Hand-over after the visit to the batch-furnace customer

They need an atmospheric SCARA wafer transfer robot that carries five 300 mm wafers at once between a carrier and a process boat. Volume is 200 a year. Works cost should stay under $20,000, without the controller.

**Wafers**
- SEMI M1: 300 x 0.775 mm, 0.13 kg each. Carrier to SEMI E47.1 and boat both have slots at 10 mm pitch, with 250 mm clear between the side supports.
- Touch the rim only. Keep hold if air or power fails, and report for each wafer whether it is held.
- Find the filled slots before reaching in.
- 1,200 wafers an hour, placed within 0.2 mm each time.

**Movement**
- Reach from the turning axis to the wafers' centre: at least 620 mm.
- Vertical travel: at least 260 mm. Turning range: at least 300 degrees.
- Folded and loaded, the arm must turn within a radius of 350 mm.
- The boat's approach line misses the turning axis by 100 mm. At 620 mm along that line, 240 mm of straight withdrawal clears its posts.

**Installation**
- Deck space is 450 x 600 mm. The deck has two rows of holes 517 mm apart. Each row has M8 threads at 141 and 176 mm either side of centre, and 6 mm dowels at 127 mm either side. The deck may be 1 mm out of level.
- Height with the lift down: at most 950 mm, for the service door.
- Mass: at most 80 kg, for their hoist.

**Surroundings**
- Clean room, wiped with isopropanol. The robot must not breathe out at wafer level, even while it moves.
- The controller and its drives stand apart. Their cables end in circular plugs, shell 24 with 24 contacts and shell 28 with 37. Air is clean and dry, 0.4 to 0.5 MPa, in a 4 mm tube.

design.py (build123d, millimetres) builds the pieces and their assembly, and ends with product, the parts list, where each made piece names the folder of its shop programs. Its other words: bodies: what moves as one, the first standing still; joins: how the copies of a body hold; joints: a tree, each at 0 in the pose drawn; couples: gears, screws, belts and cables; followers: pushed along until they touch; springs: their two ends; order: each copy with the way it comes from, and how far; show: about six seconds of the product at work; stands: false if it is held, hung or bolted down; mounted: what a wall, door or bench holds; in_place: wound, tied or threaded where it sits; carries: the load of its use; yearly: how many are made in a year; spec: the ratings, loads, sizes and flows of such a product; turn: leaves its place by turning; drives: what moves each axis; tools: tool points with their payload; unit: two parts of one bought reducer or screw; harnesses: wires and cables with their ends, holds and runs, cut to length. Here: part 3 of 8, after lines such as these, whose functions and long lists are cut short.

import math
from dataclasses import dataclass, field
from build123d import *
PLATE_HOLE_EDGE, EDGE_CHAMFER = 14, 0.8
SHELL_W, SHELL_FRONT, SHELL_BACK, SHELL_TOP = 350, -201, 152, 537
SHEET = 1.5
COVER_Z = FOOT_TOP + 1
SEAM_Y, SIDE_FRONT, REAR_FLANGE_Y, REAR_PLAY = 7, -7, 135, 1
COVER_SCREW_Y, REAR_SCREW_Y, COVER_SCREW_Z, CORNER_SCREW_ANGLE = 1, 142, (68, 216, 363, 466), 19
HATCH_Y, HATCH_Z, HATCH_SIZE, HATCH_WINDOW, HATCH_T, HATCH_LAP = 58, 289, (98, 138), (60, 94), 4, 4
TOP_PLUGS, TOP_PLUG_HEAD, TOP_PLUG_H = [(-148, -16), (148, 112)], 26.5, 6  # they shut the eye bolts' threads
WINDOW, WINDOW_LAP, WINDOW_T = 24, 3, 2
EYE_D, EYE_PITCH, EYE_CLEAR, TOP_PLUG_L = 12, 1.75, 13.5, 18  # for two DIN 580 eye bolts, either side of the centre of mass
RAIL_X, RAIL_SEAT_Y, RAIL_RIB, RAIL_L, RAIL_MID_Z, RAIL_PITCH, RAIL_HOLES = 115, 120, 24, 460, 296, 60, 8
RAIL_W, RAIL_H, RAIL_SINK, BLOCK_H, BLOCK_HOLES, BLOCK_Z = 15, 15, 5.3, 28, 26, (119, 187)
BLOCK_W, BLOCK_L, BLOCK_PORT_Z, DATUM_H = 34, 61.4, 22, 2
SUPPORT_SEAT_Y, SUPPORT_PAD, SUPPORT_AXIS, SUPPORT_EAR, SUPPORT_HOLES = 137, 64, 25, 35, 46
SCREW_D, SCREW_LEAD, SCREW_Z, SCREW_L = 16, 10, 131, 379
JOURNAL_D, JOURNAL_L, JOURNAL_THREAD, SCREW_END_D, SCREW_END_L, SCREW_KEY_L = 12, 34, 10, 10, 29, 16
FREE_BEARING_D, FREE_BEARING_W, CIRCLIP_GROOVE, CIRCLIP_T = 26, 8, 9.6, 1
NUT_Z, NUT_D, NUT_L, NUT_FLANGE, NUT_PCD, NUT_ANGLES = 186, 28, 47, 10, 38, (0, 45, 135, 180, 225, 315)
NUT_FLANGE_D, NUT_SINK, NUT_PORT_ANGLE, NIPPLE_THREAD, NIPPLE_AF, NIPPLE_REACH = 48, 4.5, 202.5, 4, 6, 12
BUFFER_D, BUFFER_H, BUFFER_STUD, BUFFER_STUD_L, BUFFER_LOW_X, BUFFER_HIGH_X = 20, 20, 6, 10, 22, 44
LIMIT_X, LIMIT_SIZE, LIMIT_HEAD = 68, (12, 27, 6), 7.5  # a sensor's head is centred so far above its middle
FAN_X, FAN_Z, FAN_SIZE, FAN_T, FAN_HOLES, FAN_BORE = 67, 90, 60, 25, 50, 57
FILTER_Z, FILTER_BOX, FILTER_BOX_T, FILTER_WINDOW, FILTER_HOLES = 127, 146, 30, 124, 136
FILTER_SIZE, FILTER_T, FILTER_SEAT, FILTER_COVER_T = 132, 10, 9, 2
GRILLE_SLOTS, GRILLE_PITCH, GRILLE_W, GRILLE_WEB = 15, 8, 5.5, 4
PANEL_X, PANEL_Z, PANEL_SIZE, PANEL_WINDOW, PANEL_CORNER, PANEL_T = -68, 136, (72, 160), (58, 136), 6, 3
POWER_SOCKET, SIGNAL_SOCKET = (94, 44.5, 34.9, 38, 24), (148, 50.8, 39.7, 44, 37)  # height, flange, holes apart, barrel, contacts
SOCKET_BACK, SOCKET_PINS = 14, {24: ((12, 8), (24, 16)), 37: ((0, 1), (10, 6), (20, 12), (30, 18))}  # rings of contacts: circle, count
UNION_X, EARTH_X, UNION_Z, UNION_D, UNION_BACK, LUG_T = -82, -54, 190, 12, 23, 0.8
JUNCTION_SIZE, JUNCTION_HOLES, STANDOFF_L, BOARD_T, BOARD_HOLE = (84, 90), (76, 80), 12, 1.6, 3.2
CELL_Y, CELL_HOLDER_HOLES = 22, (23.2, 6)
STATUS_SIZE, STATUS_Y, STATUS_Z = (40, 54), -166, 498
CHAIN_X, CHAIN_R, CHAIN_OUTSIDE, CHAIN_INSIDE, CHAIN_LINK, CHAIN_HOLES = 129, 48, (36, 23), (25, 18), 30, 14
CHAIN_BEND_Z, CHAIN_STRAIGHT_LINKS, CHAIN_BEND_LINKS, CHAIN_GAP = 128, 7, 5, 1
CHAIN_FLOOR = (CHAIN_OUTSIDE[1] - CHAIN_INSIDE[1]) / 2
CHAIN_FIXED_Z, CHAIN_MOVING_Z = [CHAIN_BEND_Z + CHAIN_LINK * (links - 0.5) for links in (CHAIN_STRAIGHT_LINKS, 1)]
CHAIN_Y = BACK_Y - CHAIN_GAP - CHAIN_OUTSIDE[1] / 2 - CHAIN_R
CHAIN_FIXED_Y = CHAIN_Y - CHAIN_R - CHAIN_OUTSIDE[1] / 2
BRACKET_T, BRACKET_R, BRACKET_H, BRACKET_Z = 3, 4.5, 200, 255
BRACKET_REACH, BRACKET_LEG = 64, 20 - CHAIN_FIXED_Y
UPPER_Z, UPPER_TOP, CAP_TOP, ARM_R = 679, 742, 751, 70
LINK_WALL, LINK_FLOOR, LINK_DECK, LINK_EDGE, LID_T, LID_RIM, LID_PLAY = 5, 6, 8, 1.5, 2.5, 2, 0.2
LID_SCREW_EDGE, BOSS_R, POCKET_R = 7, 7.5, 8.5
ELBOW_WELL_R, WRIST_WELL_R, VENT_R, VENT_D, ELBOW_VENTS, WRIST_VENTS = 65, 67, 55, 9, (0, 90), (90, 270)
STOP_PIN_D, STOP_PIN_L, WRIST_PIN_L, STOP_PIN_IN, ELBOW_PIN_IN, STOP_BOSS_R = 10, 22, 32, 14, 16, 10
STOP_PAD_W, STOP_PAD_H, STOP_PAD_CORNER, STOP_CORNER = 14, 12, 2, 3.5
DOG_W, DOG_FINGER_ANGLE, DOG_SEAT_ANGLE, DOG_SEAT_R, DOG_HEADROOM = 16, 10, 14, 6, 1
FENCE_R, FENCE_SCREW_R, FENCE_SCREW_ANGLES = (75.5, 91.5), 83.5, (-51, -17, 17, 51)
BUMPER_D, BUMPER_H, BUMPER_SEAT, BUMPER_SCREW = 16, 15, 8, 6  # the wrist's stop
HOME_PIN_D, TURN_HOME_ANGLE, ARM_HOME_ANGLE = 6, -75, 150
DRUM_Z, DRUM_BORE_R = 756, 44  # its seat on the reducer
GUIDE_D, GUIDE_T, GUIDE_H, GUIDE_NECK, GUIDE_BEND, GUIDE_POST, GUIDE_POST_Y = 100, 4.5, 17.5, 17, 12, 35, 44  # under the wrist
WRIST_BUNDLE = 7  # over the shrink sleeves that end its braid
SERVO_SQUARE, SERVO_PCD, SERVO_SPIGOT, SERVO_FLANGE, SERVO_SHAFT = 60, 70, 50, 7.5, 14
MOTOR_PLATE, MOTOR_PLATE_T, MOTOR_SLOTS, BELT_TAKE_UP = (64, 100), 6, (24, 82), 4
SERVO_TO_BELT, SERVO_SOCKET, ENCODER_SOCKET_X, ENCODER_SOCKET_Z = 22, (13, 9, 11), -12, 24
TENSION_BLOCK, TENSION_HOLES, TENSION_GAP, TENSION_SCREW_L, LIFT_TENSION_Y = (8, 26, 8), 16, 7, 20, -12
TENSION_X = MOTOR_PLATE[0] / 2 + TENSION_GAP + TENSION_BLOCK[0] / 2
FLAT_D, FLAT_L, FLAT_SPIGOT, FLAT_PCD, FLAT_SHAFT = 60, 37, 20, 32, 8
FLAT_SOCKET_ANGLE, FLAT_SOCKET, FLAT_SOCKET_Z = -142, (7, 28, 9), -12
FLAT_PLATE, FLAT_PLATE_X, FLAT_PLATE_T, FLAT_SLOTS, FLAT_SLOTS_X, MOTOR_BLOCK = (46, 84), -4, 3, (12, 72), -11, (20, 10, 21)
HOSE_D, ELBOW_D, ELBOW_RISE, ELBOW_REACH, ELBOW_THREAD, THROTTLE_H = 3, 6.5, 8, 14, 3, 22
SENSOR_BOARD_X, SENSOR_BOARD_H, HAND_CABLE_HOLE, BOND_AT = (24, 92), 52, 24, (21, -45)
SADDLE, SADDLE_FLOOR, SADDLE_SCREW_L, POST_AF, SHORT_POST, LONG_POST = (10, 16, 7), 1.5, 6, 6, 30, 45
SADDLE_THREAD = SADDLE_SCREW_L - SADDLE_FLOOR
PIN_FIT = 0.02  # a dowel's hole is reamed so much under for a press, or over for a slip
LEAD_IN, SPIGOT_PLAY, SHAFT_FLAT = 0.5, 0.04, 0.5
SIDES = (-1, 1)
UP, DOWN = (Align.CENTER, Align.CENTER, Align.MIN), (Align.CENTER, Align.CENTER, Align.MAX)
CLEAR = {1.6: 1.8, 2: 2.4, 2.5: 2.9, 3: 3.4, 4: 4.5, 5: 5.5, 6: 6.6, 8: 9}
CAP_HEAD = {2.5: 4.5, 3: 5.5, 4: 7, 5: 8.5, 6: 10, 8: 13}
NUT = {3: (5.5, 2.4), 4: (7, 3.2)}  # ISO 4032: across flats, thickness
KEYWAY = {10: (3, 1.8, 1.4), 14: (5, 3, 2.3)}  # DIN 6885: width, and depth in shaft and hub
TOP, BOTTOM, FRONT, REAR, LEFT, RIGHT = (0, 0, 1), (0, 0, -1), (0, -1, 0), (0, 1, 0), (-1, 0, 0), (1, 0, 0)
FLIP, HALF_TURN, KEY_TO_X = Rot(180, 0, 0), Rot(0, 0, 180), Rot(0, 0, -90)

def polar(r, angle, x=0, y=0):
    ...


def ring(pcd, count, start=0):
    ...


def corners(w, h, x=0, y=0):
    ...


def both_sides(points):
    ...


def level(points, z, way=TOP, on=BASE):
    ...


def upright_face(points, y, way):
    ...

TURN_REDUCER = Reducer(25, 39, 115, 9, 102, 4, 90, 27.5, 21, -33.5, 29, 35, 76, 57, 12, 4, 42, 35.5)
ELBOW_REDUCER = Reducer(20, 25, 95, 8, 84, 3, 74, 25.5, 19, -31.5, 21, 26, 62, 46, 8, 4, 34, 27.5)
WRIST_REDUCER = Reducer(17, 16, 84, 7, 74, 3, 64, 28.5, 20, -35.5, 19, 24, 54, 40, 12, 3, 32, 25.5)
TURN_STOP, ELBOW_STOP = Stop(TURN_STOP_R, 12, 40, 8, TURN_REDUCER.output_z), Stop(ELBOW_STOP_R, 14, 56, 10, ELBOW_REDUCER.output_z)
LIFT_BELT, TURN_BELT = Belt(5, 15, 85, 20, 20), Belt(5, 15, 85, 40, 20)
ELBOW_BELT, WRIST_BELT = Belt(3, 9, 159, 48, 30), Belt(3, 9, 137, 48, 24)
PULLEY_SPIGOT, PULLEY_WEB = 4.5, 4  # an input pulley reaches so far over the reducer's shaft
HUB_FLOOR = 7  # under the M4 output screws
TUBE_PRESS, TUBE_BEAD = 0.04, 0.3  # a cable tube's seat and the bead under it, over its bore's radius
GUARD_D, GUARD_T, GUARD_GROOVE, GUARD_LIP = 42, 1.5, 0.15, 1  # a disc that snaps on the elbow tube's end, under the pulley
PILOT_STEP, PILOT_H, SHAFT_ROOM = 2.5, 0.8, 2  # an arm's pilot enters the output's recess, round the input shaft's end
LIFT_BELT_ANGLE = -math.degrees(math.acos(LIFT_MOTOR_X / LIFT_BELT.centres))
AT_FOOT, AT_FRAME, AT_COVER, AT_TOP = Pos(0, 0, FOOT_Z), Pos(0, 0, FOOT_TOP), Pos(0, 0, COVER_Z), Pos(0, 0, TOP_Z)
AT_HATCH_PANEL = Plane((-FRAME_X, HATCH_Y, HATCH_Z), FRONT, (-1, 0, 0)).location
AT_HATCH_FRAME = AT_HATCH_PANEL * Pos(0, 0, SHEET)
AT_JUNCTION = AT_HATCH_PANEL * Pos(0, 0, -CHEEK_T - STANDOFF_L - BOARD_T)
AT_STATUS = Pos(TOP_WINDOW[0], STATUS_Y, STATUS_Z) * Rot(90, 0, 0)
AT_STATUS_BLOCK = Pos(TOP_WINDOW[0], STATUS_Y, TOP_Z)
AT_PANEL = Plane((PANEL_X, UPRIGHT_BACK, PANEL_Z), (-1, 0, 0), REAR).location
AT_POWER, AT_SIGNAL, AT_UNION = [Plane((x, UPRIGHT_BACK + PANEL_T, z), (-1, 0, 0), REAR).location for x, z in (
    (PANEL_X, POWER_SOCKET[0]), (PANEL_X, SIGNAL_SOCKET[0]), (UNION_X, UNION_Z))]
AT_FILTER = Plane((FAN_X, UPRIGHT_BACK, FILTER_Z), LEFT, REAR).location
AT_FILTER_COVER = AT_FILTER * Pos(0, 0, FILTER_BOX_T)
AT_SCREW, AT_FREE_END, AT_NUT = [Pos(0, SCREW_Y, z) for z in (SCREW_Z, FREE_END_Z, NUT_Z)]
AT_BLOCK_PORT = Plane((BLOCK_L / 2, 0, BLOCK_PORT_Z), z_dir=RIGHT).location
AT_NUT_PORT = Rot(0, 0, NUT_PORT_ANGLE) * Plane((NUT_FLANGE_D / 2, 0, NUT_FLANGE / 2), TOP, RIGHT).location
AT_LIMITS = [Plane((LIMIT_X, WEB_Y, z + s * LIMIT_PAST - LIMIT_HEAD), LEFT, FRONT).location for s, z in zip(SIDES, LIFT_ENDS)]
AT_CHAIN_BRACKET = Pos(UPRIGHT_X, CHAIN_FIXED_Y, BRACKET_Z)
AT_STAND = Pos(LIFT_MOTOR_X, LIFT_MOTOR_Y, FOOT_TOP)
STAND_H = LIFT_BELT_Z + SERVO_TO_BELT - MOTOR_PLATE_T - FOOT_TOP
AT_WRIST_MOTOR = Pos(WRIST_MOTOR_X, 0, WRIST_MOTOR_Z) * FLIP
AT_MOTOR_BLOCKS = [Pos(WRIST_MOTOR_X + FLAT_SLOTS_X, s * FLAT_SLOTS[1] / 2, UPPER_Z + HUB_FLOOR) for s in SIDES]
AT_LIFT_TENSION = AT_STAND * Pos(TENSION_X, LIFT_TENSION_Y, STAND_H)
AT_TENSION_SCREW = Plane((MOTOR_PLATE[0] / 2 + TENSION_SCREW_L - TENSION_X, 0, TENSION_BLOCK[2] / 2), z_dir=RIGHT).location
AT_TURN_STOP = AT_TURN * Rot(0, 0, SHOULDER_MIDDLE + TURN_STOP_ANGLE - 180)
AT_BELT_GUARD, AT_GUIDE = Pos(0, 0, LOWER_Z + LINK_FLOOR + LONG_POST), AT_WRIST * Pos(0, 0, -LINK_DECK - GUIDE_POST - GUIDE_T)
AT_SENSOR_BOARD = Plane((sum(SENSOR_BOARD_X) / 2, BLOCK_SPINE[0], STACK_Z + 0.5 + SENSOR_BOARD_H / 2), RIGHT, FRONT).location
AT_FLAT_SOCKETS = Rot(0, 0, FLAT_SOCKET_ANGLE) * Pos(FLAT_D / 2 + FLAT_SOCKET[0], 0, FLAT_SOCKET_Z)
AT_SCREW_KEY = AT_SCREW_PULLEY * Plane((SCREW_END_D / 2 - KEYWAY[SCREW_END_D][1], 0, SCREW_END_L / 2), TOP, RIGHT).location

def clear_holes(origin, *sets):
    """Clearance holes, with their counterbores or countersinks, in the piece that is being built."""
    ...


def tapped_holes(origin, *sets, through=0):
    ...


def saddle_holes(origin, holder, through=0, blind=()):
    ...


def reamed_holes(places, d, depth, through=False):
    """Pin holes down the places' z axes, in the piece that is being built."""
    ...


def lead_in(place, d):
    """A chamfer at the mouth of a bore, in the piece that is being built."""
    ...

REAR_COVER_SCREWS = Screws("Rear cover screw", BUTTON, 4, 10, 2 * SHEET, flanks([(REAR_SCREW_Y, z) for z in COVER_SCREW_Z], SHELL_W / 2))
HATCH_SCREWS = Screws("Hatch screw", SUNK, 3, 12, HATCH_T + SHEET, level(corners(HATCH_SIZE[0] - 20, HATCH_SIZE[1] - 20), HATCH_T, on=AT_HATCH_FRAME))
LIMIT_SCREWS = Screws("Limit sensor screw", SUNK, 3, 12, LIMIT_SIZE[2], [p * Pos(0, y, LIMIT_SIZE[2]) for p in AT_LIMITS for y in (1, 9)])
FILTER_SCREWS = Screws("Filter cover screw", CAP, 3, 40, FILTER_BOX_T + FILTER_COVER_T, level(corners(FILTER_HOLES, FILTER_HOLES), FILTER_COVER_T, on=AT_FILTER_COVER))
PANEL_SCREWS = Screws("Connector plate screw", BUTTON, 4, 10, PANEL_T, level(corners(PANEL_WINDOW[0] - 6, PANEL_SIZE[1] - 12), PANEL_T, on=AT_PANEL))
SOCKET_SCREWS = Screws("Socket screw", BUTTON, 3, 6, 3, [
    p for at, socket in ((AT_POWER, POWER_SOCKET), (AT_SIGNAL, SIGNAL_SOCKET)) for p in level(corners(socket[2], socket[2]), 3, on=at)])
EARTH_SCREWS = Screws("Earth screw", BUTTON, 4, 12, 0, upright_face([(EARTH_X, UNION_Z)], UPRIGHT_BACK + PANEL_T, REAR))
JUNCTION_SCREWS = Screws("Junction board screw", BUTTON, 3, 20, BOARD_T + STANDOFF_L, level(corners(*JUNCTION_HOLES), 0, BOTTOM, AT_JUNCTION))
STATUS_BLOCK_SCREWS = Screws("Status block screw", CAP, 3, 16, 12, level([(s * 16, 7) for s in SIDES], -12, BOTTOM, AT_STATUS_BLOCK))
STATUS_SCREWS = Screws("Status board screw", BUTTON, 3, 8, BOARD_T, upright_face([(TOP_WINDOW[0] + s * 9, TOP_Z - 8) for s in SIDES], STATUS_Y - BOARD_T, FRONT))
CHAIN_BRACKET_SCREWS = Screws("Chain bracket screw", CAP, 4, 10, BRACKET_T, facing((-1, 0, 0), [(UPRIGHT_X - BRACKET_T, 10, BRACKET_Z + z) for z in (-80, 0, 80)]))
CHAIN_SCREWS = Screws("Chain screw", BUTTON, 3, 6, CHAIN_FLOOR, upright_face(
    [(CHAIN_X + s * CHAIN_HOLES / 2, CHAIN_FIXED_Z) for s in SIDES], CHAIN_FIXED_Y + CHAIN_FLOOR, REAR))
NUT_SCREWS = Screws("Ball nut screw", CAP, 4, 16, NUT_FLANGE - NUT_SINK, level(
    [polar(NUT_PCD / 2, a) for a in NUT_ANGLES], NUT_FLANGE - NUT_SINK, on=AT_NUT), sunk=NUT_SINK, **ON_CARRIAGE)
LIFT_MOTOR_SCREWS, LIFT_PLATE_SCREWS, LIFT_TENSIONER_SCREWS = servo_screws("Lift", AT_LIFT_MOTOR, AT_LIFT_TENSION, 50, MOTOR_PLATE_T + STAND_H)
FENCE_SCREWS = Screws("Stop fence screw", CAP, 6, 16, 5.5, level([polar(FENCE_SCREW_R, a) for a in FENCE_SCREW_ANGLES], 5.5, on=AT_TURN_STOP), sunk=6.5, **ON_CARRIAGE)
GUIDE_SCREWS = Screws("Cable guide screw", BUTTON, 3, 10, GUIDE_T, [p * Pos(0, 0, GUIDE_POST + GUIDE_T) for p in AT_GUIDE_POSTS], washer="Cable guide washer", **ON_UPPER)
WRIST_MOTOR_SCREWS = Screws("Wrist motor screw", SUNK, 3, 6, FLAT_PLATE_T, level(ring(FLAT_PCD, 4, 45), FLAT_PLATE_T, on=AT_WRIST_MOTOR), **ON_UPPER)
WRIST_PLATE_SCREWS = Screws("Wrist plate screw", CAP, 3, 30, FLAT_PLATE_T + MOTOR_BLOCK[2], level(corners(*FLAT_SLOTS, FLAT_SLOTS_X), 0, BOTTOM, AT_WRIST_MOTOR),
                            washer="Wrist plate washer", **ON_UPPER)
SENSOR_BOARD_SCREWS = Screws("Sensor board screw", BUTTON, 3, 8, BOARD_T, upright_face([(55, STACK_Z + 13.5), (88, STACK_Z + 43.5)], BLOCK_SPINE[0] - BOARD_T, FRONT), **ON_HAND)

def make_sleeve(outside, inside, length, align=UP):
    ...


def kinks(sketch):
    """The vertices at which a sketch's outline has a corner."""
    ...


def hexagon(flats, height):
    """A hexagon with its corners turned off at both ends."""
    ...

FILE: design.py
def make_side_panel(side):
    with BuildPart() as panel:
        with BuildSketch(Plane.YZ):
            with Locations((SIDE_FRONT, 0)):
                Rectangle(SHELL_BACK - 2 * SHEET - SIDE_FRONT, SHELL_TOP - COVER_Z, align=Align.MIN)
            with Locations(*[(y, z - COVER_Z) for y in (COVER_SCREW_Y, REAR_SCREW_Y) for z in COVER_SCREW_Z]):
                Circle(CLEAR[4] / 2, mode=Mode.SUBTRACT)
            if side < 0:
                with Locations((HATCH_Y, HATCH_Z - COVER_Z)):
                    RectangleRounded(*[v - 2 * HATCH_LAP for v in HATCH_SIZE], 3, mode=Mode.SUBTRACT)
        extrude(amount=SHEET / 2, both=True)
    return panel.part


def make_left_panel():
    return make_side_panel(-1)


def make_right_panel():
    return make_side_panel(1)


def rear_openings():
    """Round the connector plate and the filter box; they are open below, so that the rear cover lifts off."""
    with BuildSketch() as openings:
        for x, z, (width, height) in ((PANEL_X, PANEL_Z, PANEL_SIZE), (FAN_X, FILTER_Z, (FILTER_BOX, FILTER_BOX))):
            with Locations((x, z + height / 2 + REAR_PLAY - COVER_Z)):
                RectangleRounded(width + 2 * REAR_PLAY, 2 * height, 4, align=(Align.CENTER, Align.MAX))
    return openings.sketch


def make_rear_cover():
    with BuildPart() as cover:
        with BuildSketch():
            for inset, mode in ((0, Mode.ADD), (SHEET, Mode.SUBTRACT)):
                with Locations((0, SHELL_BACK - inset)):
                    RectangleRounded(SHELL_W - 2 * inset, 60, 2 * SHEET - inset, align=(Align.CENTER, Align.MAX), mode=mode)
            with Locations((0, REAR_FLANGE_Y)):
                Rectangle(2 * SHELL_W, 60, align=(Align.CENTER, Align.MAX), mode=Mode.SUBTRACT)
        extrude(amount=SHELL_TOP - COVER_Z)
        with BuildSketch(Plane.XZ.offset(-SHELL_BACK)):
            add(rear_openings())
        extrude(amount=SHEET, mode=Mode.SUBTRACT)
        clear_holes(AT_COVER, REAR_COVER_SCREWS)
    return cover.part


def make_hatch_frame():
    with BuildPart() as frame:
        with BuildSketch():
            RectangleRounded(*HATCH_SIZE, 3)
            RectangleRounded(*HATCH_WINDOW, 3.5, mode=Mode.SUBTRACT)
        extrude(amount=HATCH_T)
        chamfer(frame.faces().sort_by(Axis.Z)[-1].outer_wire().edges(), EDGE_CHAMFER)
        clear_holes(AT_HATCH_FRAME, HATCH_SCREWS)
    return frame.part


def make_hatch_panel():
    with BuildPart() as panel:
        with BuildSketch():
            RectangleRounded(*[v - 2 * HATCH_LAP - 1 for v in HATCH_SIZE], 3)
        extrude(amount=SHEET)
        clear_holes(AT_HATCH_PANEL, HATCH_SCREWS)
    return panel.part


def make_top_window():
    with BuildPart() as window:
        with BuildSketch():
            RectangleRounded(WINDOW, WINDOW, 2)
        extrude(amount=WINDOW_T)
    return window.part


def make_front_window():
    with BuildPart() as window:
        with BuildSketch(Plane.XY.offset(-0.2)):  # its rim is glued behind the bowed cover
            RectangleRounded(WINDOW + 2 * WINDOW_LAP, WINDOW + 2 * WINDOW_LAP, 3)
        extrude(amount=-WINDOW_T)
        with BuildSketch(Plane.XY.offset(-0.2)):
            RectangleRounded(WINDOW, WINDOW, 2)
        extrude(amount=WINDOW_T)
    return window.part


def make_hole_plug(hole, head, high, panel):
    """A snap-in plug; its head lies on z = 0 and its barbs catch behind the panel."""
    r = hole / 2 - 0.05
    with BuildPart() as plug:
        with BuildSketch(Plane.XZ):
            with BuildLine():
                Polyline((0, high), (0, 0), (r - 1.3, 0), (r - 1.3, -panel - 4), (r - 0.6, -panel - 4), (r + 0.5, -panel - 0.6),
                         (r, -panel), (r, 0), (head / 2, 0), (head / 2, 0.45 * high))
                TangentArc((0, high), (head / 2, 0.45 * high), tangent=(1, 0))
            make_face()
        revolve(axis=Axis.Z)
        with Locations((0, 0, -0.8)):
            with PolarLocations(r, 6):
                Box(5, 2, panel + 4, align=DOWN, mode=Mode.SUBTRACT)
    return plug.part


def make_top_plug():
    with BuildPart() as plug:
        with BuildSketch(Plane.XZ):
            with BuildLine():
                Polyline((0, TOP_PLUG_H), (0, 0), (TOP_PLUG_HEAD / 2, 0), (TOP_PLUG_HEAD / 2, TOP_PLUG_H / 2))
                TangentArc((0, TOP_PLUG_H), (TOP_PLUG_HEAD / 2, TOP_PLUG_H / 2), tangent=(1, 0))
            make_face()
        revolve(axis=Axis.Z)
        Cylinder(EYE_D / 2, TOP_PLUG_L, align=DOWN)
        chamfer(plug.edges().sort_by(Axis.Z)[0], EYE_D / 10)
    return plug.part


# ---------------------------------------------------------------- Electrics of the base
def make_connector_plate():
    with BuildPart() as plate:
        with BuildSketch():
            RectangleRounded(*PANEL_SIZE, 3)
        extrude(amount=PANEL_T)
        for at, d in ((AT_POWER, POWER_SOCKET[3]), (AT_SIGNAL, SIGNAL_SOCKET[3]), (AT_UNION, UNION_D)):
            with Locations(AT_PANEL.inverse() * at):
                Hole(d / 2 + 0.25)
        clear_holes(AT_PANEL, PANEL_SCREWS)
        tapped_holes(AT_PANEL, SOCKET_SCREWS, EARTH_SCREWS, through=PANEL_T)
    return plate.part


def contacts(count):
    return [spot for circle, n in SOCKET_PINS[count] for spot in ring(circle, n)]


def make_socket(_, flange, holes, barrel, count):
    """A square-flanged circular receptacle to MIL-DTL-5015."""
    with BuildPart() as socket:
        with BuildSketch():
            RectangleRounded(flange, flange, 4)
            with GridLocations(holes, holes, 2, 2):
                Circle(1.85, mode=Mode.SUBTRACT)
        extrude(amount=3)
        with Locations((0, 0, -SOCKET_BACK)):
            Cylinder(barrel / 2, 37, align=UP)
        with Locations((0, 0, 8)):
            Cylinder(barrel / 2 - 3, 15, align=UP, mode=Mode.SUBTRACT)
            with Locations(*contacts(count)):
                Cylinder(0.8, 8, align=UP)
    return socket.part


def make_air_union():
    with BuildPart() as union:
        add(hexagon(14, 5))
        with Locations((0, 0, -20)):
            Cylinder(UNION_D / 2, 20, align=UP)
        with Locations((0, 0, -UNION_BACK)):
            Cylinder(4.5, 34, align=UP)
        with Locations((0, 0, 34 - UNION_BACK)):
            CounterBoreHole(HOSE_D / 2, 2, 14)  # for the host's 4 mm tube
    return union.part


def make_union_nut():
    with BuildPart() as nut:
        add(hexagon(17, 4))
        Hole(UNION_D / 2)
    return nut.part


def make_fan():
    with BuildPart() as fan:
        with BuildSketch():
            RectangleRounded(FAN_SIZE, FAN_SIZE, 4)
            Circle(FAN_BORE / 2, mode=Mode.SUBTRACT)
            with GridLocations(FAN_HOLES, FAN_HOLES, 2, 2):
                Circle(2.15, mode=Mode.SUBTRACT)
        extrude(amount=FAN_T)
        Cylinder(15.5, FAN_T - 2, align=UP)
        with PolarLocations(22, 3):
            Box(14.5, 3, 3, align=UP)
        with Locations(*[Rot(0, 0, 360 * k / 7) * Pos(20.5, 0, 14) * Rot(40, 0, 0) for k in range(7)]):
            Box(13, 1, 17)
    return fan.part


def filter_plan(size):
    with BuildSketch() as plan:
        RectangleRounded(size, size, POCKET_R + (size - FILTER_WINDOW) / 2)
    return plan.sketch


def make_exhaust_filter():
    with BuildPart() as pad:
        extrude(filter_plan(FILTER_SIZE), amount=FILTER_T)
    return pad.part


def make_filter_box():
    """It spreads the fan's air over the whole filter."""
    with BuildPart() as box:
        with BuildSketch():
            RectangleRounded(FILTER_BOX, FILTER_BOX, (FILTER_BOX - FILTER_HOLES) / 2)
            add(filter_plan(FILTER_WINDOW), mode=Mode.SUBTRACT)
        extrude(amount=FILTER_BOX_T)
        extrude(Pos(0, 0, FILTER_BOX_T) * filter_plan(FILTER_SIZE), amount=-FILTER_SEAT, mode=Mode.SUBTRACT)
        clear_holes(AT_FILTER, FILTER_SCREWS)
    return box.part


def make_filter_cover():
    """It presses the filter's rim on its seat, so that what the drives shed stays out of the room."""
    with BuildPart() as cover:
        with BuildSketch():
            RectangleRounded(FILTER_BOX, FILTER_BOX, (FILTER_BOX - FILTER_HOLES) / 2)
            with GridLocations((FILTER_WINDOW + GRILLE_WEB) / 2, GRILLE_PITCH, 2, GRILLE_SLOTS):
                SlotOverall((FILTER_WINDOW - GRILLE_WEB) / 2, GRILLE_W, mode=Mode.SUBTRACT)
        extrude(amount=FILTER_COVER_T)
        clear_holes(AT_FILTER_COVER, FILTER_SCREWS)
    return cover.part


def make_nut(d):
    with BuildPart() as nut:
        add(hexagon(*NUT[d]))
        Hole(d / 2)
    return nut.part


def make_tie_saddle():
    with BuildPart() as saddle:
        Box(*SADDLE, align=UP)
        chamfer(saddle.edges().filter_by(Axis.X).group_by(Axis.Z)[-1], 1)
        with Locations((0, 0, SADDLE_FLOOR)):
            Cylinder(3.1, SADDLE[2], align=UP, mode=Mode.SUBTRACT)
        with Locations((0, 0, SADDLE[2] / 2)):
            Box(5, SADDLE[1], 1.8, align=UP, mode=Mode.SUBTRACT)  # the tie's way
        Hole(1.6)
    return saddle.part


def make_post(length):
    with BuildPart() as post:
        add(hexagon(POST_AF, length))
        Cylinder(1.5, SADDLE_THREAD, align=DOWN)
        with Locations((0, 0, length)):
            Hole(1.5, SADDLE_SCREW_L)
    return post.part


def make_limit_sensor():
    with BuildPart() as sensor:
        Box(*LIMIT_SIZE, align=UP)
        clear_holes(AT_LIMITS[0], LIMIT_SCREWS)
    return sensor.part


def make_board(size, at, screws):
    with BuildPart() as board:
        with BuildSketch():
            RectangleRounded(*size, 2)
        extrude(amount=BOARD_T)
        with Locations(*screws.seen_from(at)):
            Hole(BOARD_HOLE / 2)
    return board.part


def make_junction_board():
    with BuildPart() as board:
        add(make_board(JUNCTION_SIZE, AT_JUNCTION, JUNCTION_SCREWS))
        with Locations(*[(s * CELL_HOLDER_HOLES[0], CELL_Y - s * CELL_HOLDER_HOLES[1]) for s in SIDES]):
            Hole(1.3)
    return board.part


def make_status_board():
    return make_board(STATUS_SIZE, AT_STATUS, STATUS_SCREWS)


def make_sensor_board():
    return make_board((SENSOR_BOARD_X[1] - SENSOR_BOARD_X[0], SENSOR_BOARD_H), AT_SENSOR_BOARD, SENSOR_BOARD_SCREWS)


def make_status_block():
    with BuildPart() as block:
        Box(STATUS_SIZE[0], 12, 12, align=(Align.CENTER, Align.MIN, Align.MAX))
        clear_holes(AT_STATUS_BLOCK, STATUS_BLOCK_SCREWS)
        tapped_holes(AT_STATUS_BLOCK, STATUS_SCREWS, through=12)
    return block.part


def chain_band(width, height):
    with BuildPart() as band:
        with BuildSketch(Plane.YZ):
            Circle(CHAIN_R + height / 2)
            Circle(CHAIN_R - height / 2, mode=Mode.SUBTRACT)
            Rectangle(4 * CHAIN_R, 2 * CHAIN_R, align=(Align.CENTER, Align.MIN), mode=Mode.SUBTRACT)
            with Locations((-CHAIN_R, 0)):
                Rectangle(height, CHAIN_LINK * (CHAIN_STRAIGHT_LINKS - 1), align=(Align.CENTER, Align.MIN))
        extrude(amount=width / 2, both=True)
    return band.part


def make_chain_end(floor):
    """An open end link; it is screwed down on y = 0."""
    with BuildPart() as link:
        Box(CHAIN_OUTSIDE[0], floor + CHAIN_OUTSIDE[1] - CHAIN_FLOOR, CHAIN_LINK, align=(Align.CENTER, Align.MIN, Align.CENTER))
        with Locations((0, floor, 0)):
            Box(CHAIN_INSIDE[0], CHAIN_OUTSIDE[1], CHAIN_LINK, align=(Align.CENTER, Align.MIN, Align.CENTER), mode=Mode.SUBTRACT)
        with Locations(*upright_face([(s * CHAIN_HOLES / 2, 0) for s in SIDES], floor, REAR)):
            Hole(CLEAR[CHAIN_SCREWS.d] / 2)
    return link.part


def make_cable_chain():  # its links are drawn as one piece that stays with the base
    with BuildPart() as chain:
        add(chain_band(*CHAIN_OUTSIDE))
        add(chain_band(*CHAIN_INSIDE), mode=Mode.SUBTRACT)
        straight = [Pos(0, -CHAIN_R, CHAIN_LINK * (k + 0.5)) for k in range(CHAIN_STRAIGHT_LINKS - 1)]
        bend = [Rot(180 * (k + 0.5) / CHAIN_BEND_LINKS, 0, 0) * Pos(0, -CHAIN_R, 0) for k in range(CHAIN_BEND_LINKS)]
        with Locations(*straight, *bend):  # between the cross bars
            Box(CHAIN_INSIDE[0], CHAIN_LINK, CHAIN_LINK / 2, mode=Mode.SUBTRACT)
        with Locations((0, CHAIN_FIXED_Y - CHAIN_Y, CHAIN_FIXED_Z - CHAIN_BEND_Z)):
            add(make_chain_end(CHAIN_FLOOR))
    return chain.part


def make_chain_bracket():
    reach, leg, t = BRACKET_REACH, BRACKET_LEG, BRACKET_T
    with BuildPart() as bracket:
        with BuildSketch() as section:
            Polygon((-reach, -t), (0, -t), (0, leg), (-t, leg), (-t, 0), (-reach, 0), align=None)
            fillet(section.vertices().sort_by_distance((0, -t, 0))[0], BRACKET_R + t)
            fillet(section.vertices().sort_by_distance((-t, 0, 0))[0], BRACKET_R)
        extrude(amount=BRACKET_H / 2, both=True)
        clear_holes(AT_CHAIN_BRACKET, CHAIN_BRACKET_SCREWS)
        tapped_holes(AT_CHAIN_BRACKET, CHAIN_SCREWS, through=t)
        saddle_holes(AT_CHAIN_BRACKET, "Chain bracket", through=t)
    return bracket.part


# ---------------------------------------------------------------- Lift
def rail_bar(length, play):
    w, waist, h = RAIL_W / 2 + play, 5.5 + play, RAIL_H
    with BuildPart() as bar:
        with BuildSketch(Plane.YZ):
            Polygon((0, -play), (w, -play), (w, 6.8), (waist, 8.7), (waist, 10.2), (w, 12), (w, h + play - 0.8), (w - 0.8, h + play), (0, h + play), align=None)
            mirror(about=Plane.YZ)
        extrude(amount=length / 2, both=True)
    return bar.part


def make_rail():
    with BuildPart() as rail:
        add(rail_bar(RAIL_L, 0))
        with Locations((0, 0, RAIL_H)):
            with GridLocations(RAIL_PITCH, 1, RAIL_HOLES, 1):
                CounterBoreHole(CLEAR[4] / 2, 3.75, RAIL_SINK)
    return rail.part


def make_rail_block():
    with BuildPart() as block:
        with Locations((0, 0, 4.3)):
            Box(39.4, BLOCK_W, BLOCK_H - 4.3, align=UP)
            Box(BLOCK_L, BLOCK_W - 1, 22.5, align=UP)  # end caps with wipers
        add(rail_bar(BLOCK_L, 0.15), mode=Mode.SUBTRACT)
        with Locations(AT_BLOCK_PORT):
            Hole(2, NIPPLE_THREAD + 2)  # M4 grease port
        with Locations(*level(corners(BLOCK_HOLES, BLOCK_HOLES), BLOCK_H)):
            Hole(2, 5)
    return block.part


def make_ball_screw():
    end = -JOURNAL_L - JOURNAL_THREAD
    with BuildPart() as screw:
        Cylinder(SCREW_D / 2, SCREW_L, align=UP)
        Cylinder(JOURNAL_D / 2, -end, align=DOWN)
        with Locations((0, 0, end - SCREW_END_L)):
            Cylinder(SCREW_END_D / 2, SCREW_END_L - end + SCREW_L + 11, align=UP)
        ends = screw.edges().filter_by(GeomType.CIRCLE).sort_by(Axis.Z)
        chamfer([ends[0], ends[-1]], 0.5)
        with Locations((0, 0, SCREW_L + FREE_BEARING_W)):
            add(make_sleeve(SCREW_D, CIRCLIP_GROOVE, CIRCLIP_T + 0.1), mode=Mode.SUBTRACT)
        with Locations(AT_SCREW.inverse() * AT_SCREW_KEY):  # DIN 6885 keyseat
            add(make_screw_key(), mode=Mode.SUBTRACT)
    return screw.part

def make_screw_key():
    width = KEYWAY[SCREW_END_D][0]
    with BuildPart() as key:
        with BuildSketch():
            SlotOverall(SCREW_KEY_L, width)
        extrude(amount=width)
    return key.part


def make_circlip():
    """DIN 471, sprung into its groove."""
    r = CIRCLIP_GROOVE / 2
    with BuildPart() as clip:
        with BuildSketch():
            with Locations((0, 0.36)):
                Circle(r + 1.44)
            with Locations((0, -0.6 * r)):
                Rectangle(8.4, 2 * r, align=(Align.CENTER, Align.MAX))
            Circle(r + 3.3, mode=Mode.INTERSECT)
            Circle(r, mode=Mode.SUBTRACT)
            Rectangle(2.4, 2 * r, align=(Align.CENTER, Align.MAX), mode=Mode.SUBTRACT)
            with Locations(*[(s * 2.7, -6) for s in SIDES]):
                Circle(0.75, mode=Mode.SUBTRACT)
        extrude(amount=CIRCLIP_T)
    return clip.part


def make_grease_nipple():
    """M4, the short kind for rail blocks."""
    with BuildPart() as nipple:
        with BuildSketch(Plane.XZ):
            Polygon((0.8, -NIPPLE_THREAD), (2, -NIPPLE_THREAD), (2, 3.6), (2.6, 4.3), (2.6, 5.2), (1.4, 7), (0, 7), (0, 6), (0.8, 6), align=None)
        revolve(axis=Axis.Z)
        with BuildSketch():
            RegularPolygon(NIPPLE_AF / 2, 6, major_radius=False)
            Circle(0.8, mode=Mode.SUBTRACT)
        extrude(amount=2.5)
    return nipple.part


def make_elbow_nipple():
    """Its head looks up: the gun comes down behind the lowered carriage."""
    with BuildPart() as nipple:
        Cylinder(2, NIPPLE_THREAD, align=DOWN)
        Box(NIPPLE_AF, NIPPLE_AF + 1, NIPPLE_REACH + 4, align=UP)
        with Locations((0, 0, NIPPLE_REACH + 1)):
            Cylinder(0.9, NIPPLE_REACH + NIPPLE_THREAD + 1, align=DOWN, mode=Mode.SUBTRACT)
        with Locations(Plane((NIPPLE_AF / 2, 0, NIPPLE_REACH), TOP, RIGHT)):
            Hole(0.8, NIPPLE_AF / 2)
            add(split(make_grease_nipple(), Plane.XY, mode=Mode.PRIVATE))
    return nipple.part


def make_ball_nut():
    with BuildPart() as nut:
        Cylinder(NUT_FLANGE_D / 2, NUT_FLANGE, align=UP)
        Box(NUT_FLANGE_D, 39, NUT_FLANGE, align=UP, mode=Mode.INTERSECT)
        with Locations(AT_NUT_PORT):
            Hole(2, NIPPLE_THREAD + 2)  # M4 grease port
            Hole(1, NUT_FLANGE_D / 2)
        clear_holes(AT_NUT, NUT_SCREWS)
        Cylinder(NUT_D / 2, NUT_L, align=DOWN)
        Hole(SCREW_D / 2)
    return nut.part


def support_block(length, middle, rows):
    """A block that carries an end of the screw; its foot looks to -y."""
    with BuildPart() as block:
        with Locations((0, -SUPPORT_AXIS, middle)):
            Box(60, SUPPORT_EAR, length, align=(Align.CENTER, Align.MIN, Align.CENTER))
            Box(35, 43, length, align=(Align.CENTER, Align.MIN, Align.CENTER))
        with Locations(*upright_face([(s * SUPPORT_HOLES / 2, middle + z) for s in SIDES for z in rows], 0, FRONT)):
            Hole(CLEAR[6] / 2)
    return block.part


def make_fixed_support():
    with BuildPart() as support:
        add(support_block(25, -14.5, (-6.5, 6.5)))
        with Locations((0, 0, -27)):
            Box(33, 33, 5, align=DOWN)  # cover
        Hole(9.95)
    return support.part


def make_free_support():
    with BuildPart() as support:
        add(support_block(20, 0, (0,)))
        Hole(FREE_BEARING_D / 2 + 0.03)
    return support.part


def make_free_support_bearing():
    with BuildPart() as bearing:
        Cylinder(FREE_BEARING_D / 2, FREE_BEARING_W)
        chamfer(bearing.edges().filter_by(GeomType.CIRCLE), 0.4)
        with Locations(*[(0, 0, s * FREE_BEARING_W / 2) for s in SIDES]):  # shields
            Torus((FREE_BEARING_D + SCREW_END_D) / 4, 0.08 * (FREE_BEARING_D - SCREW_END_D), mode=Mode.SUBTRACT)
        Hole(SCREW_END_D / 2)
    return bearing.part


def make_lock_nut():
    with BuildPart() as nut:
        add(make_sleeve(22, JOURNAL_D, 8))
        with PolarLocations(11, 4):
            Box(4, 4, 8, align=UP, mode=Mode.SUBTRACT)
    return nut.part


def make_buffer():  # its urethane and its steel stud are drawn as one
    with BuildPart() as buffer:
        Cylinder(BUFFER_D / 2, BUFFER_H, align=UP)
        fillet(buffer.edges().sort_by(Axis.Z)[-1], 1)
        Cylinder(BUFFER_STUD / 2, BUFFER_STUD_L, align=DOWN)
    return buffer.part


def make_bumper():  # its urethane skin and its steel core are drawn as one
    with BuildPart() as bumper:
        Cylinder(BUMPER_D / 2, BUMPER_H, align=UP)
        with Locations((0, 0, BUMPER_H)):
            CounterBoreHole(CLEAR[BUMPER_SCREW] / 2, (CAP_HEAD[BUMPER_SCREW] + 0.5) / 2, BUMPER_H - BUMPER_SEAT)
    return bumper.part


def make_motor_stand():
    with BuildPart() as stand:
        with BuildSketch():
            RectangleRounded(*MOTOR_PLATE, 5)
            with Locations((TENSION_X + TENSION_BLOCK[0] / 2 + 1, -MOTOR_PLATE[1] / 2)):  # carries the tension block
                RectangleRounded(40, 58, 5, align=(Align.MAX, Align.MIN))
            Circle(SERVO_SPIGOT / 2, mode=Mode.SUBTRACT)
            with Locations(Rot(0, 0, LIFT_BELT_ANGLE + 180)):  # the belt's way out
                Rectangle(MOTOR_PLATE[1], 39, align=(Align.MIN, Align.CENTER), mode=Mode.SUBTRACT)
            with GridLocations(*MOTOR_SLOTS, 2, 2):
                Circle(CLEAR[5] / 2, mode=Mode.SUBTRACT)
        extrude(amount=STAND_H)
        tapped_holes(AT_STAND, LIFT_TENSIONER_SCREWS)
    return stand.part


# ---------------------------------------------------------------- Drives
def make_motor_plate():
    with BuildPart() as plate:
        with BuildSketch():
            RectangleRounded(*MOTOR_PLATE, 10)
            Circle(SERVO_SPIGOT / 2, mode=Mode.SUBTRACT)
            with PolarLocations(SERVO_PCD / 2, 4, 45):
                Circle(2.5, mode=Mode.SUBTRACT)  # M5
            with GridLocations(*MOTOR_SLOTS, 2, 2):  # the plate slides to tighten the belt
                SlotCenterToCenter(BELT_TAKE_UP, CLEAR[5], mode=Mode.SUBTRACT)
        extrude(amount=MOTOR_PLATE_T)
        lead_in(FLIP, SERVO_SPIGOT)
    return plate.part


def make_tension_block():
    """Its screw pushes a motor plate along its slots."""
    with BuildPart() as block:
        Box(*TENSION_BLOCK, align=UP)
        with Locations(AT_TENSION_SCREW):
            Hole(2)  # M4
        clear_holes(AT_LIFT_TENSION, LIFT_TENSIONER_SCREWS)
    return block.part


def make_wrist_motor_plate():
    with BuildPart() as plate:
        with BuildSketch():
            with Locations((FLAT_PLATE_X, 0)):
                RectangleRounded(*FLAT_PLATE, 13)
            Circle(FLAT_SPIGOT / 2 + 0.1, mode=Mode.SUBTRACT)
            with Locations(*corners(*FLAT_SLOTS, FLAT_SLOTS_X)):
                SlotCenterToCenter(BELT_TAKE_UP / 2, CLEAR[3], mode=Mode.SUBTRACT)
        extrude(amount=FLAT_PLATE_T)
        clear_holes(AT_WRIST_MOTOR, WRIST_MOTOR_SCREWS)
    return plate.part


def make_motor_block():
    """It carries the wrist motor's plate, and leads its heat into the link."""
    with BuildPart() as block:
        Box(*MOTOR_BLOCK, align=UP)
        clear_holes(AT_MOTOR_BLOCKS[0], WRIST_PLATE_SCREWS)
    return block.part


def make_servo_case(length):
    with BuildPart() as case:
        Box(SERVO_SQUARE, SERVO_SQUARE, length - 17, align=DOWN)
        chamfer(case.edges().filter_by(Axis.Z), 3.6)
        Box(56, 56, length, align=DOWN)  # encoder cover
        with Locations(*level(ring(SERVO_PCD + 3, 4, 45), -SERVO_FLANGE)):
            Cylinder(7, length, align=DOWN, mode=Mode.SUBTRACT)
        with PolarLocations(SERVO_PCD / 2, 4, 45):
            Hole(CLEAR[5] / 2)
        Cylinder(SERVO_SPIGOT / 2, 3, align=UP)
        with Locations((0, SERVO_SQUARE / 2, -length / 2), (ENCODER_SOCKET_X, SERVO_SQUARE / 2, ENCODER_SOCKET_Z - length)):
            Box(*SERVO_SOCKET, align=(Align.CENTER, Align.MIN, Align.CENTER))  # power and encoder outlets
        with Locations((0, 0, 3)):
            Hole(SERVO_SHAFT / 2 + 0.1, 3 + 0.8 * length)
    return case.part


def make_servo_shaft(length):
    with BuildPart() as shaft:
        with Locations((0, 0, 30)):
            Cylinder(SERVO_SHAFT / 2, 30 + 0.75 * length, align=DOWN)
        chamfer(shaft.edges().sort_by(Axis.Z)[-1], 0.5)
        with Locations((0, SERVO_SHAFT / 2, 17.4)):
            Box(KEYWAY[SERVO_SHAFT][0], 4, 18)
        with Locations((0, 0, 30)):
            Hole(2.5, 10)  # M5 centre thread
    return shaft.part


def make_flat_motor_case():
    with BuildPart() as case:
        Cylinder(FLAT_D / 2, FLAT_L, align=DOWN)
        Cylinder(FLAT_SPIGOT / 2, 1.5, align=UP)
        with Locations(AT_FLAT_SOCKETS):
            Box(2 * FLAT_SOCKET[0], *FLAT_SOCKET[1:], align=(Align.MAX, Align.CENTER, Align.CENTER))
        with PolarLocations(FLAT_PCD / 2, 4, 45):
            Hole(1.5, 4.5)
        with Locations((0, 0, 1.5)):
            Hole(FLAT_SHAFT / 2 + 0.1, FLAT_L - 2)
    return case.part


def make_flat_motor_shaft():
    with BuildPart() as shaft:
        with Locations((0, 0, 24)):
            Cylinder(FLAT_SHAFT / 2, FLAT_L + 19, align=DOWN)
            with Locations((0, FLAT_SHAFT / 2)):
                Box(FLAT_SHAFT, 2 * SHAFT_FLAT, 19, align=DOWN, mode=Mode.SUBTRACT)
    return shaft.part


def make_reducer_housing(r):
    with BuildPart() as housing:
        with Locations((0, 0, -r.depth)):
            Cylinder(r.body_d / 2, r.depth + r.output_z - 1, align=UP)
        chamfer(housing.edges().filter_by(GeomType.CIRCLE), 0.8)
        Cylinder(r.flange_d / 2, r.flange_t, align=UP)
        with PolarLocations(r.flange_pcd / 2, 12, 15):
            Hole(r.flange_screw / 2 + 0.25)
        with Locations((0, 0, 2)):  # the output turns in here, on crossed rollers
            Cylinder(r.output_d / 2 + 0.45, r.output_z, align=UP, mode=Mode.SUBTRACT)
        Hole(r.shaft_d / 2 + 0.45)
    return housing.part


def make_reducer_output(r):
    with BuildPart() as output:
        with Locations((0, 0, r.output_z)):
            Cylinder(r.output_d / 2, r.output_z - 2.3, align=DOWN)
            with Locations(*r.output_holes):
                Hole(r.output_screw / 2, 1.5 * r.output_screw)
            Hole(r.shaft_d / 2 + PILOT_STEP, 1)
        Hole(r.shaft_d / 2 + 0.45)
    return output.part


def make_reducer_input(r):
    with BuildPart() as shaft:
        with Locations((0, 0, r.input_z)):
            Cylinder(r.shaft_d / 2, r.output_z + 1 - r.input_z, align=UP)
            Cylinder(r.input_d / 2, -r.depth - 0.4 - r.input_z, align=UP)
            with PolarLocations(r.input_pcd / 2, 6):
                Cylinder(1.5, 4.5, align=UP, mode=Mode.SUBTRACT)
        Hole(r.bore / 2)
    return shaft.part


def make_belt(belt):  # its round teeth are drawn with straight flanks
    tooth = [(-0.36, 0), (-0.2, 0.36), (0.2, 0.36), (0.36, 0)]  # in pitches
    with BuildPart() as loop:
        with BuildSketch():
            with BuildLine():
                a, b = belt.point(0, belt.back), belt.point(belt.run, belt.back)
                Line(a, b)
                mirror(about=Plane.XZ)
                ThreePointArc(b, (belt.centres + belt.r2 + belt.back, 0), (b[0], -b[1]))
                ThreePointArc(a, (-belt.r1 - belt.back, 0), (a[0], -a[1]))
            make_face()
            inside = [belt.point((k + 0.5 + u) * belt.pitch, -belt.land - h * belt.pitch) for k in range(belt.teeth) for u, h in tooth]
            Polygon(*reversed(inside), align=None, mode=Mode.SUBTRACT)
        extrude(amount=belt.width / 2, both=True)
    return loop.part


def pulley_teeth(belt, teeth):
    r = belt.radius(teeth) - belt.land
    with BuildSketch() as wheel:
        Circle(r)
        with PolarLocations(r, teeth):
            SlotOverall(2 * belt.depth, belt.groove, mode=Mode.SUBTRACT)
    return wheel.sketch


def make_small_pulley(belt, bore, hub, screw):
    with BuildPart() as pulley:
        Cylinder(hub / 2, belt.hub, align=UP)
        with Locations((0, 0, belt.hub), (0, 0, belt.hub + belt.flange + belt.face)):
            Cylinder(round(belt.r2 + 2), belt.flange, align=UP)
        with BuildSketch(Plane.XY.offset(belt.hub + belt.flange)):
            add(pulley_teeth(belt, belt.driver))
        extrude(amount=belt.face)
        Hole(bore / 2)
        if bore in KEYWAY:
            width, _, depth = KEYWAY[bore]
            Box(bore / 2 + depth, width, 80, align=(Align.MIN, Align.CENTER, Align.CENTER), mode=Mode.SUBTRACT)
        with Locations(Pos(0, 0, belt.hub / 2) * Rot(-90, 0, 0)):
            Cylinder(screw / 2, hub, align=UP, mode=Mode.SUBTRACT)
    return pulley.part


def make_input_pulley(r, belt):
    """It centres on the reducer's input end, which lies on z = 0."""
    with BuildPart() as pulley:
        with BuildSketch(Plane.XY.offset(PULLEY_SPIGOT)):
            add(pulley_teeth(belt, belt.driven))
        extrude(amount=-belt.face)
        Cylinder(r.input_d / 2, PULLEY_SPIGOT, align=UP, mode=Mode.SUBTRACT)
        lead_in((0, 0, PULLEY_SPIGOT), r.input_d)
        with Locations((0, 0, -PULLEY_WEB)):
            Cylinder(r.input_d / 2 + 0.5, belt.face, align=DOWN, mode=Mode.SUBTRACT)
        with PolarLocations(r.input_pcd / 2, 6):
            Hole(CLEAR[3] / 2)
        Hole(r.bore / 2)
    return pulley.part


def make_turn_input_pulley():
    return make_input_pulley(TURN_REDUCER, TURN_BELT)


def make_elbow_input_pulley():
    return make_input_pulley(ELBOW_REDUCER, ELBOW_BELT)


def make_wrist_input_pulley():
    return make_input_pulley(WRIST_REDUCER, WRIST_BELT)


def tube_length(r, belt, floor, guarded):
    """From the arm's floor to 1 mm past the input pulley, and on through the guard."""
    return round(floor + r.output_z - r.input_z - PULLEY_SPIGOT + belt.face + 1 + guarded * (GUARD_T + GUARD_LIP))


def guard_bore(r):
    return r.bore - 2.2 - 2 * GUARD_GROOVE


def make_cable_tube(r, floor, length, guarded=False):
    """It snaps into the arm's floor and keeps the cables off the spinning input shaft."""
    catch, outside = SHAFT_ROOM - floor - 0.1, r.bore / 2 - 1
    with BuildPart() as tube:
        with BuildSketch(Plane.XZ):
            Polygon((outside - 1.5, 1), (outside - 1.5, 0.6 - length), (outside - 0.9, -length), (outside - 0.4, -length), (outside - 0.1, 0.6 - length),
                    (outside - 0.1, catch - 2), (outside + TUBE_BEAD, catch - 0.5), (outside + TUBE_BEAD, catch), (outside + TUBE_PRESS, catch),
                    (outside + TUBE_PRESS, 0), (outside + 3, 0), (outside + 3, 2), (outside - 0.5, 2), align=None)
        revolve(axis=Axis.Z)
        if guarded:
            with Locations((0, 0, GUARD_LIP - length)):
                add(make_cable_guard(r), mode=Mode.SUBTRACT)
    return tube.part


def make_turn_cable_tube():
    return make_cable_tube(TURN_REDUCER, HUB_FLOOR, tube_length(TURN_REDUCER, TURN_BELT, HUB_FLOOR, False))


def make_elbow_cable_tube():
    return make_cable_tube(ELBOW_REDUCER, HUB_FLOOR, tube_length(ELBOW_REDUCER, ELBOW_BELT, HUB_FLOOR, True), guarded=True)


def make_wrist_cable_tube():
    """It ends 1 mm over the guide's neck."""
    return make_cable_tube(WRIST_REDUCER, LINK_FLOOR, DRUM_Z + LINK_FLOOR - AT_GUIDE.position.Z - GUIDE_H - 1)


def make_cable_guard(r):
    """It lies between the spinning pulley and the cables that bend away under it; the belt passes over it."""
    return make_sleeve(GUARD_D, guard_bore(r), GUARD_T)


def make_elbow_cable_guard():
    return make_cable_guard(ELBOW_REDUCER)


def make_wrist_cable_guide():
    """It stands still under the wrist's pulley. The bundle bends round its bell, and its throat holds it on the axis, clear of the turning tube."""
    throat, neck = WRIST_BUNDLE / 2, GUIDE_NECK / 2
    with BuildPart() as guide:
        with BuildSketch(Plane.XZ):
            with BuildLine():
                Polyline((throat + GUIDE_BEND, 0), (GUIDE_D / 2, 0), (GUIDE_D / 2, GUIDE_T), (neck, GUIDE_T), (neck, GUIDE_H), (throat, GUIDE_H), (throat, GUIDE_BEND))
                RadiusArc((throat + GUIDE_BEND, 0), (throat, GUIDE_BEND), GUIDE_BEND)
            make_face()
        revolve(axis=Axis.Z)
        lead_in((0, 0, GUIDE_H), WRIST_BUNDLE)
        clear_holes(AT_GUIDE, GUIDE_SCREWS)
    return guide.part


def guard_place(r, belt, floor):
    return Pos(0, 0, floor + GUARD_LIP - tube_length(r, belt, floor, True))


def home_hole(spot, top, thick):
    """In the piece that is being built: a hole for the gauge pin."""
    reamed_holes(level([spot], top), HOME_PIN_D + PIN_FIT, thick, through=True)


def output_seat(origin, reducer, screws, pin):
    """In the piece that is being built: the pilot, room for the input shaft's end, the cable tube's seat, and the holes for screws and stop pin."""
    Cylinder(reducer.shaft_d / 2 + PILOT_STEP - SPIGOT_PLAY / 2, PILOT_H, align=DOWN)
    Cylinder(reducer.shaft_d / 2 + 1, 2 * SHAFT_ROOM, mode=Mode.SUBTRACT)
    Cylinder(reducer.bore / 2 - 1, screws.grip, align=UP, mode=Mode.SUBTRACT)
    lead_in((0, 0, screws.grip), reducer.bore - 2)
    clear_holes(origin, screws)
    x, y, depth = (origin.inverse() * pin).position
    reamed_holes(level([(x, y)], 0, BOTTOM), STOP_PIN_D - PIN_FIT, depth)


# ---------------------------------------------------------------- Rotary stops
def sector(inner, outer, half_angle):
    with BuildSketch() as plan:
        with BuildLine():
            for r in (inner, outer):
                CenterArc((0, 0), r, -half_angle, 2 * half_angle)
            for s in SIDES:
                Line(polar(inner, s * half_angle), polar(outer, s * half_angle))
        make_face()
    return plan.sketch


def make_stop_pad(stop):
    with BuildPart() as pad:
        with BuildSketch() as plan:
            add(sector(stop.r - STOP_PAD_W / 2, stop.r + STOP_PAD_W / 2, stop.pad / 2))
            fillet(plan.vertices(), STOP_PAD_CORNER)
        extrude(amount=STOP_PAD_H)
    return pad.part


def make_turn_stop_pad():
    return make_stop_pad(TURN_STOP)


def make_elbow_stop_pad():
    return make_stop_pad(ELBOW_STOP)


def make_stop_dog(stop):
    """The stop pin passes over a lug and a pad, and meets its finger."""
    inner, outer = stop.r - DOG_W / 2, stop.r + DOG_W / 2
    with BuildPart() as dog:
        extrude(sector(inner, outer, stop.dog), amount=STOP_PAD_H)
        with BuildSketch():
            add(sector(inner, outer, DOG_FINGER_ANGLE))
            with Locations(*both_sides([polar(stop.r, DOG_SEAT_ANGLE)])):
                Circle(DOG_SEAT_R, mode=Mode.SUBTRACT)
        extrude(amount=stop.room - DOG_HEADROOM)
    return dog.part


def make_turn_stop_dog():
    return make_stop_dog(TURN_STOP)


def make_elbow_stop_dog():
    return make_stop_dog(ELBOW_STOP)


def make_stop_fence():
    """With the turn reducer's flange it makes the channel for the dog and its pads."""
    stop = TURN_STOP
    with BuildSketch() as channel:
        add(sector(stop.r - STOP_PAD_W, FENCE_R[0], stop.dog + stop.pad))
        fillet(channel.vertices(), STOP_CORNER)
    with BuildPart() as fence:
        with BuildSketch():
            add(sector(stop.r - DOG_W / 2, FENCE_R[1], stop.dog + stop.pad + stop.lug))
            add(channel.sketch, mode=Mode.SUBTRACT)
        extrude(amount=STOP_PAD_H)
        clear_holes(AT_TURN_STOP, FENCE_SCREWS)
    return fence.part


def stop_lugs():
    """They stand in the elbow's well, behind the pads."""
    stop = ELBOW_STOP
    with BuildSketch() as well:
        Circle(ELBOW_WELL_R)
        with Locations(*[Rot(0, 0, s * (stop.dog + stop.pad + stop.lug / 2)) for s in SIDES]):
            add(sector(stop.r - STOP_PAD_W / 2, ARM_R, stop.lug / 2), mode=Mode.SUBTRACT)
        fillet([v for v in kinks(well) if math.hypot(v.X, v.Y) > stop.r], STOP_CORNER)
    with BuildSketch() as lugs:
        Circle(ELBOW_WELL_R + 1)
        add(well.sketch, mode=Mode.SUBTRACT)
    return lugs.sketch
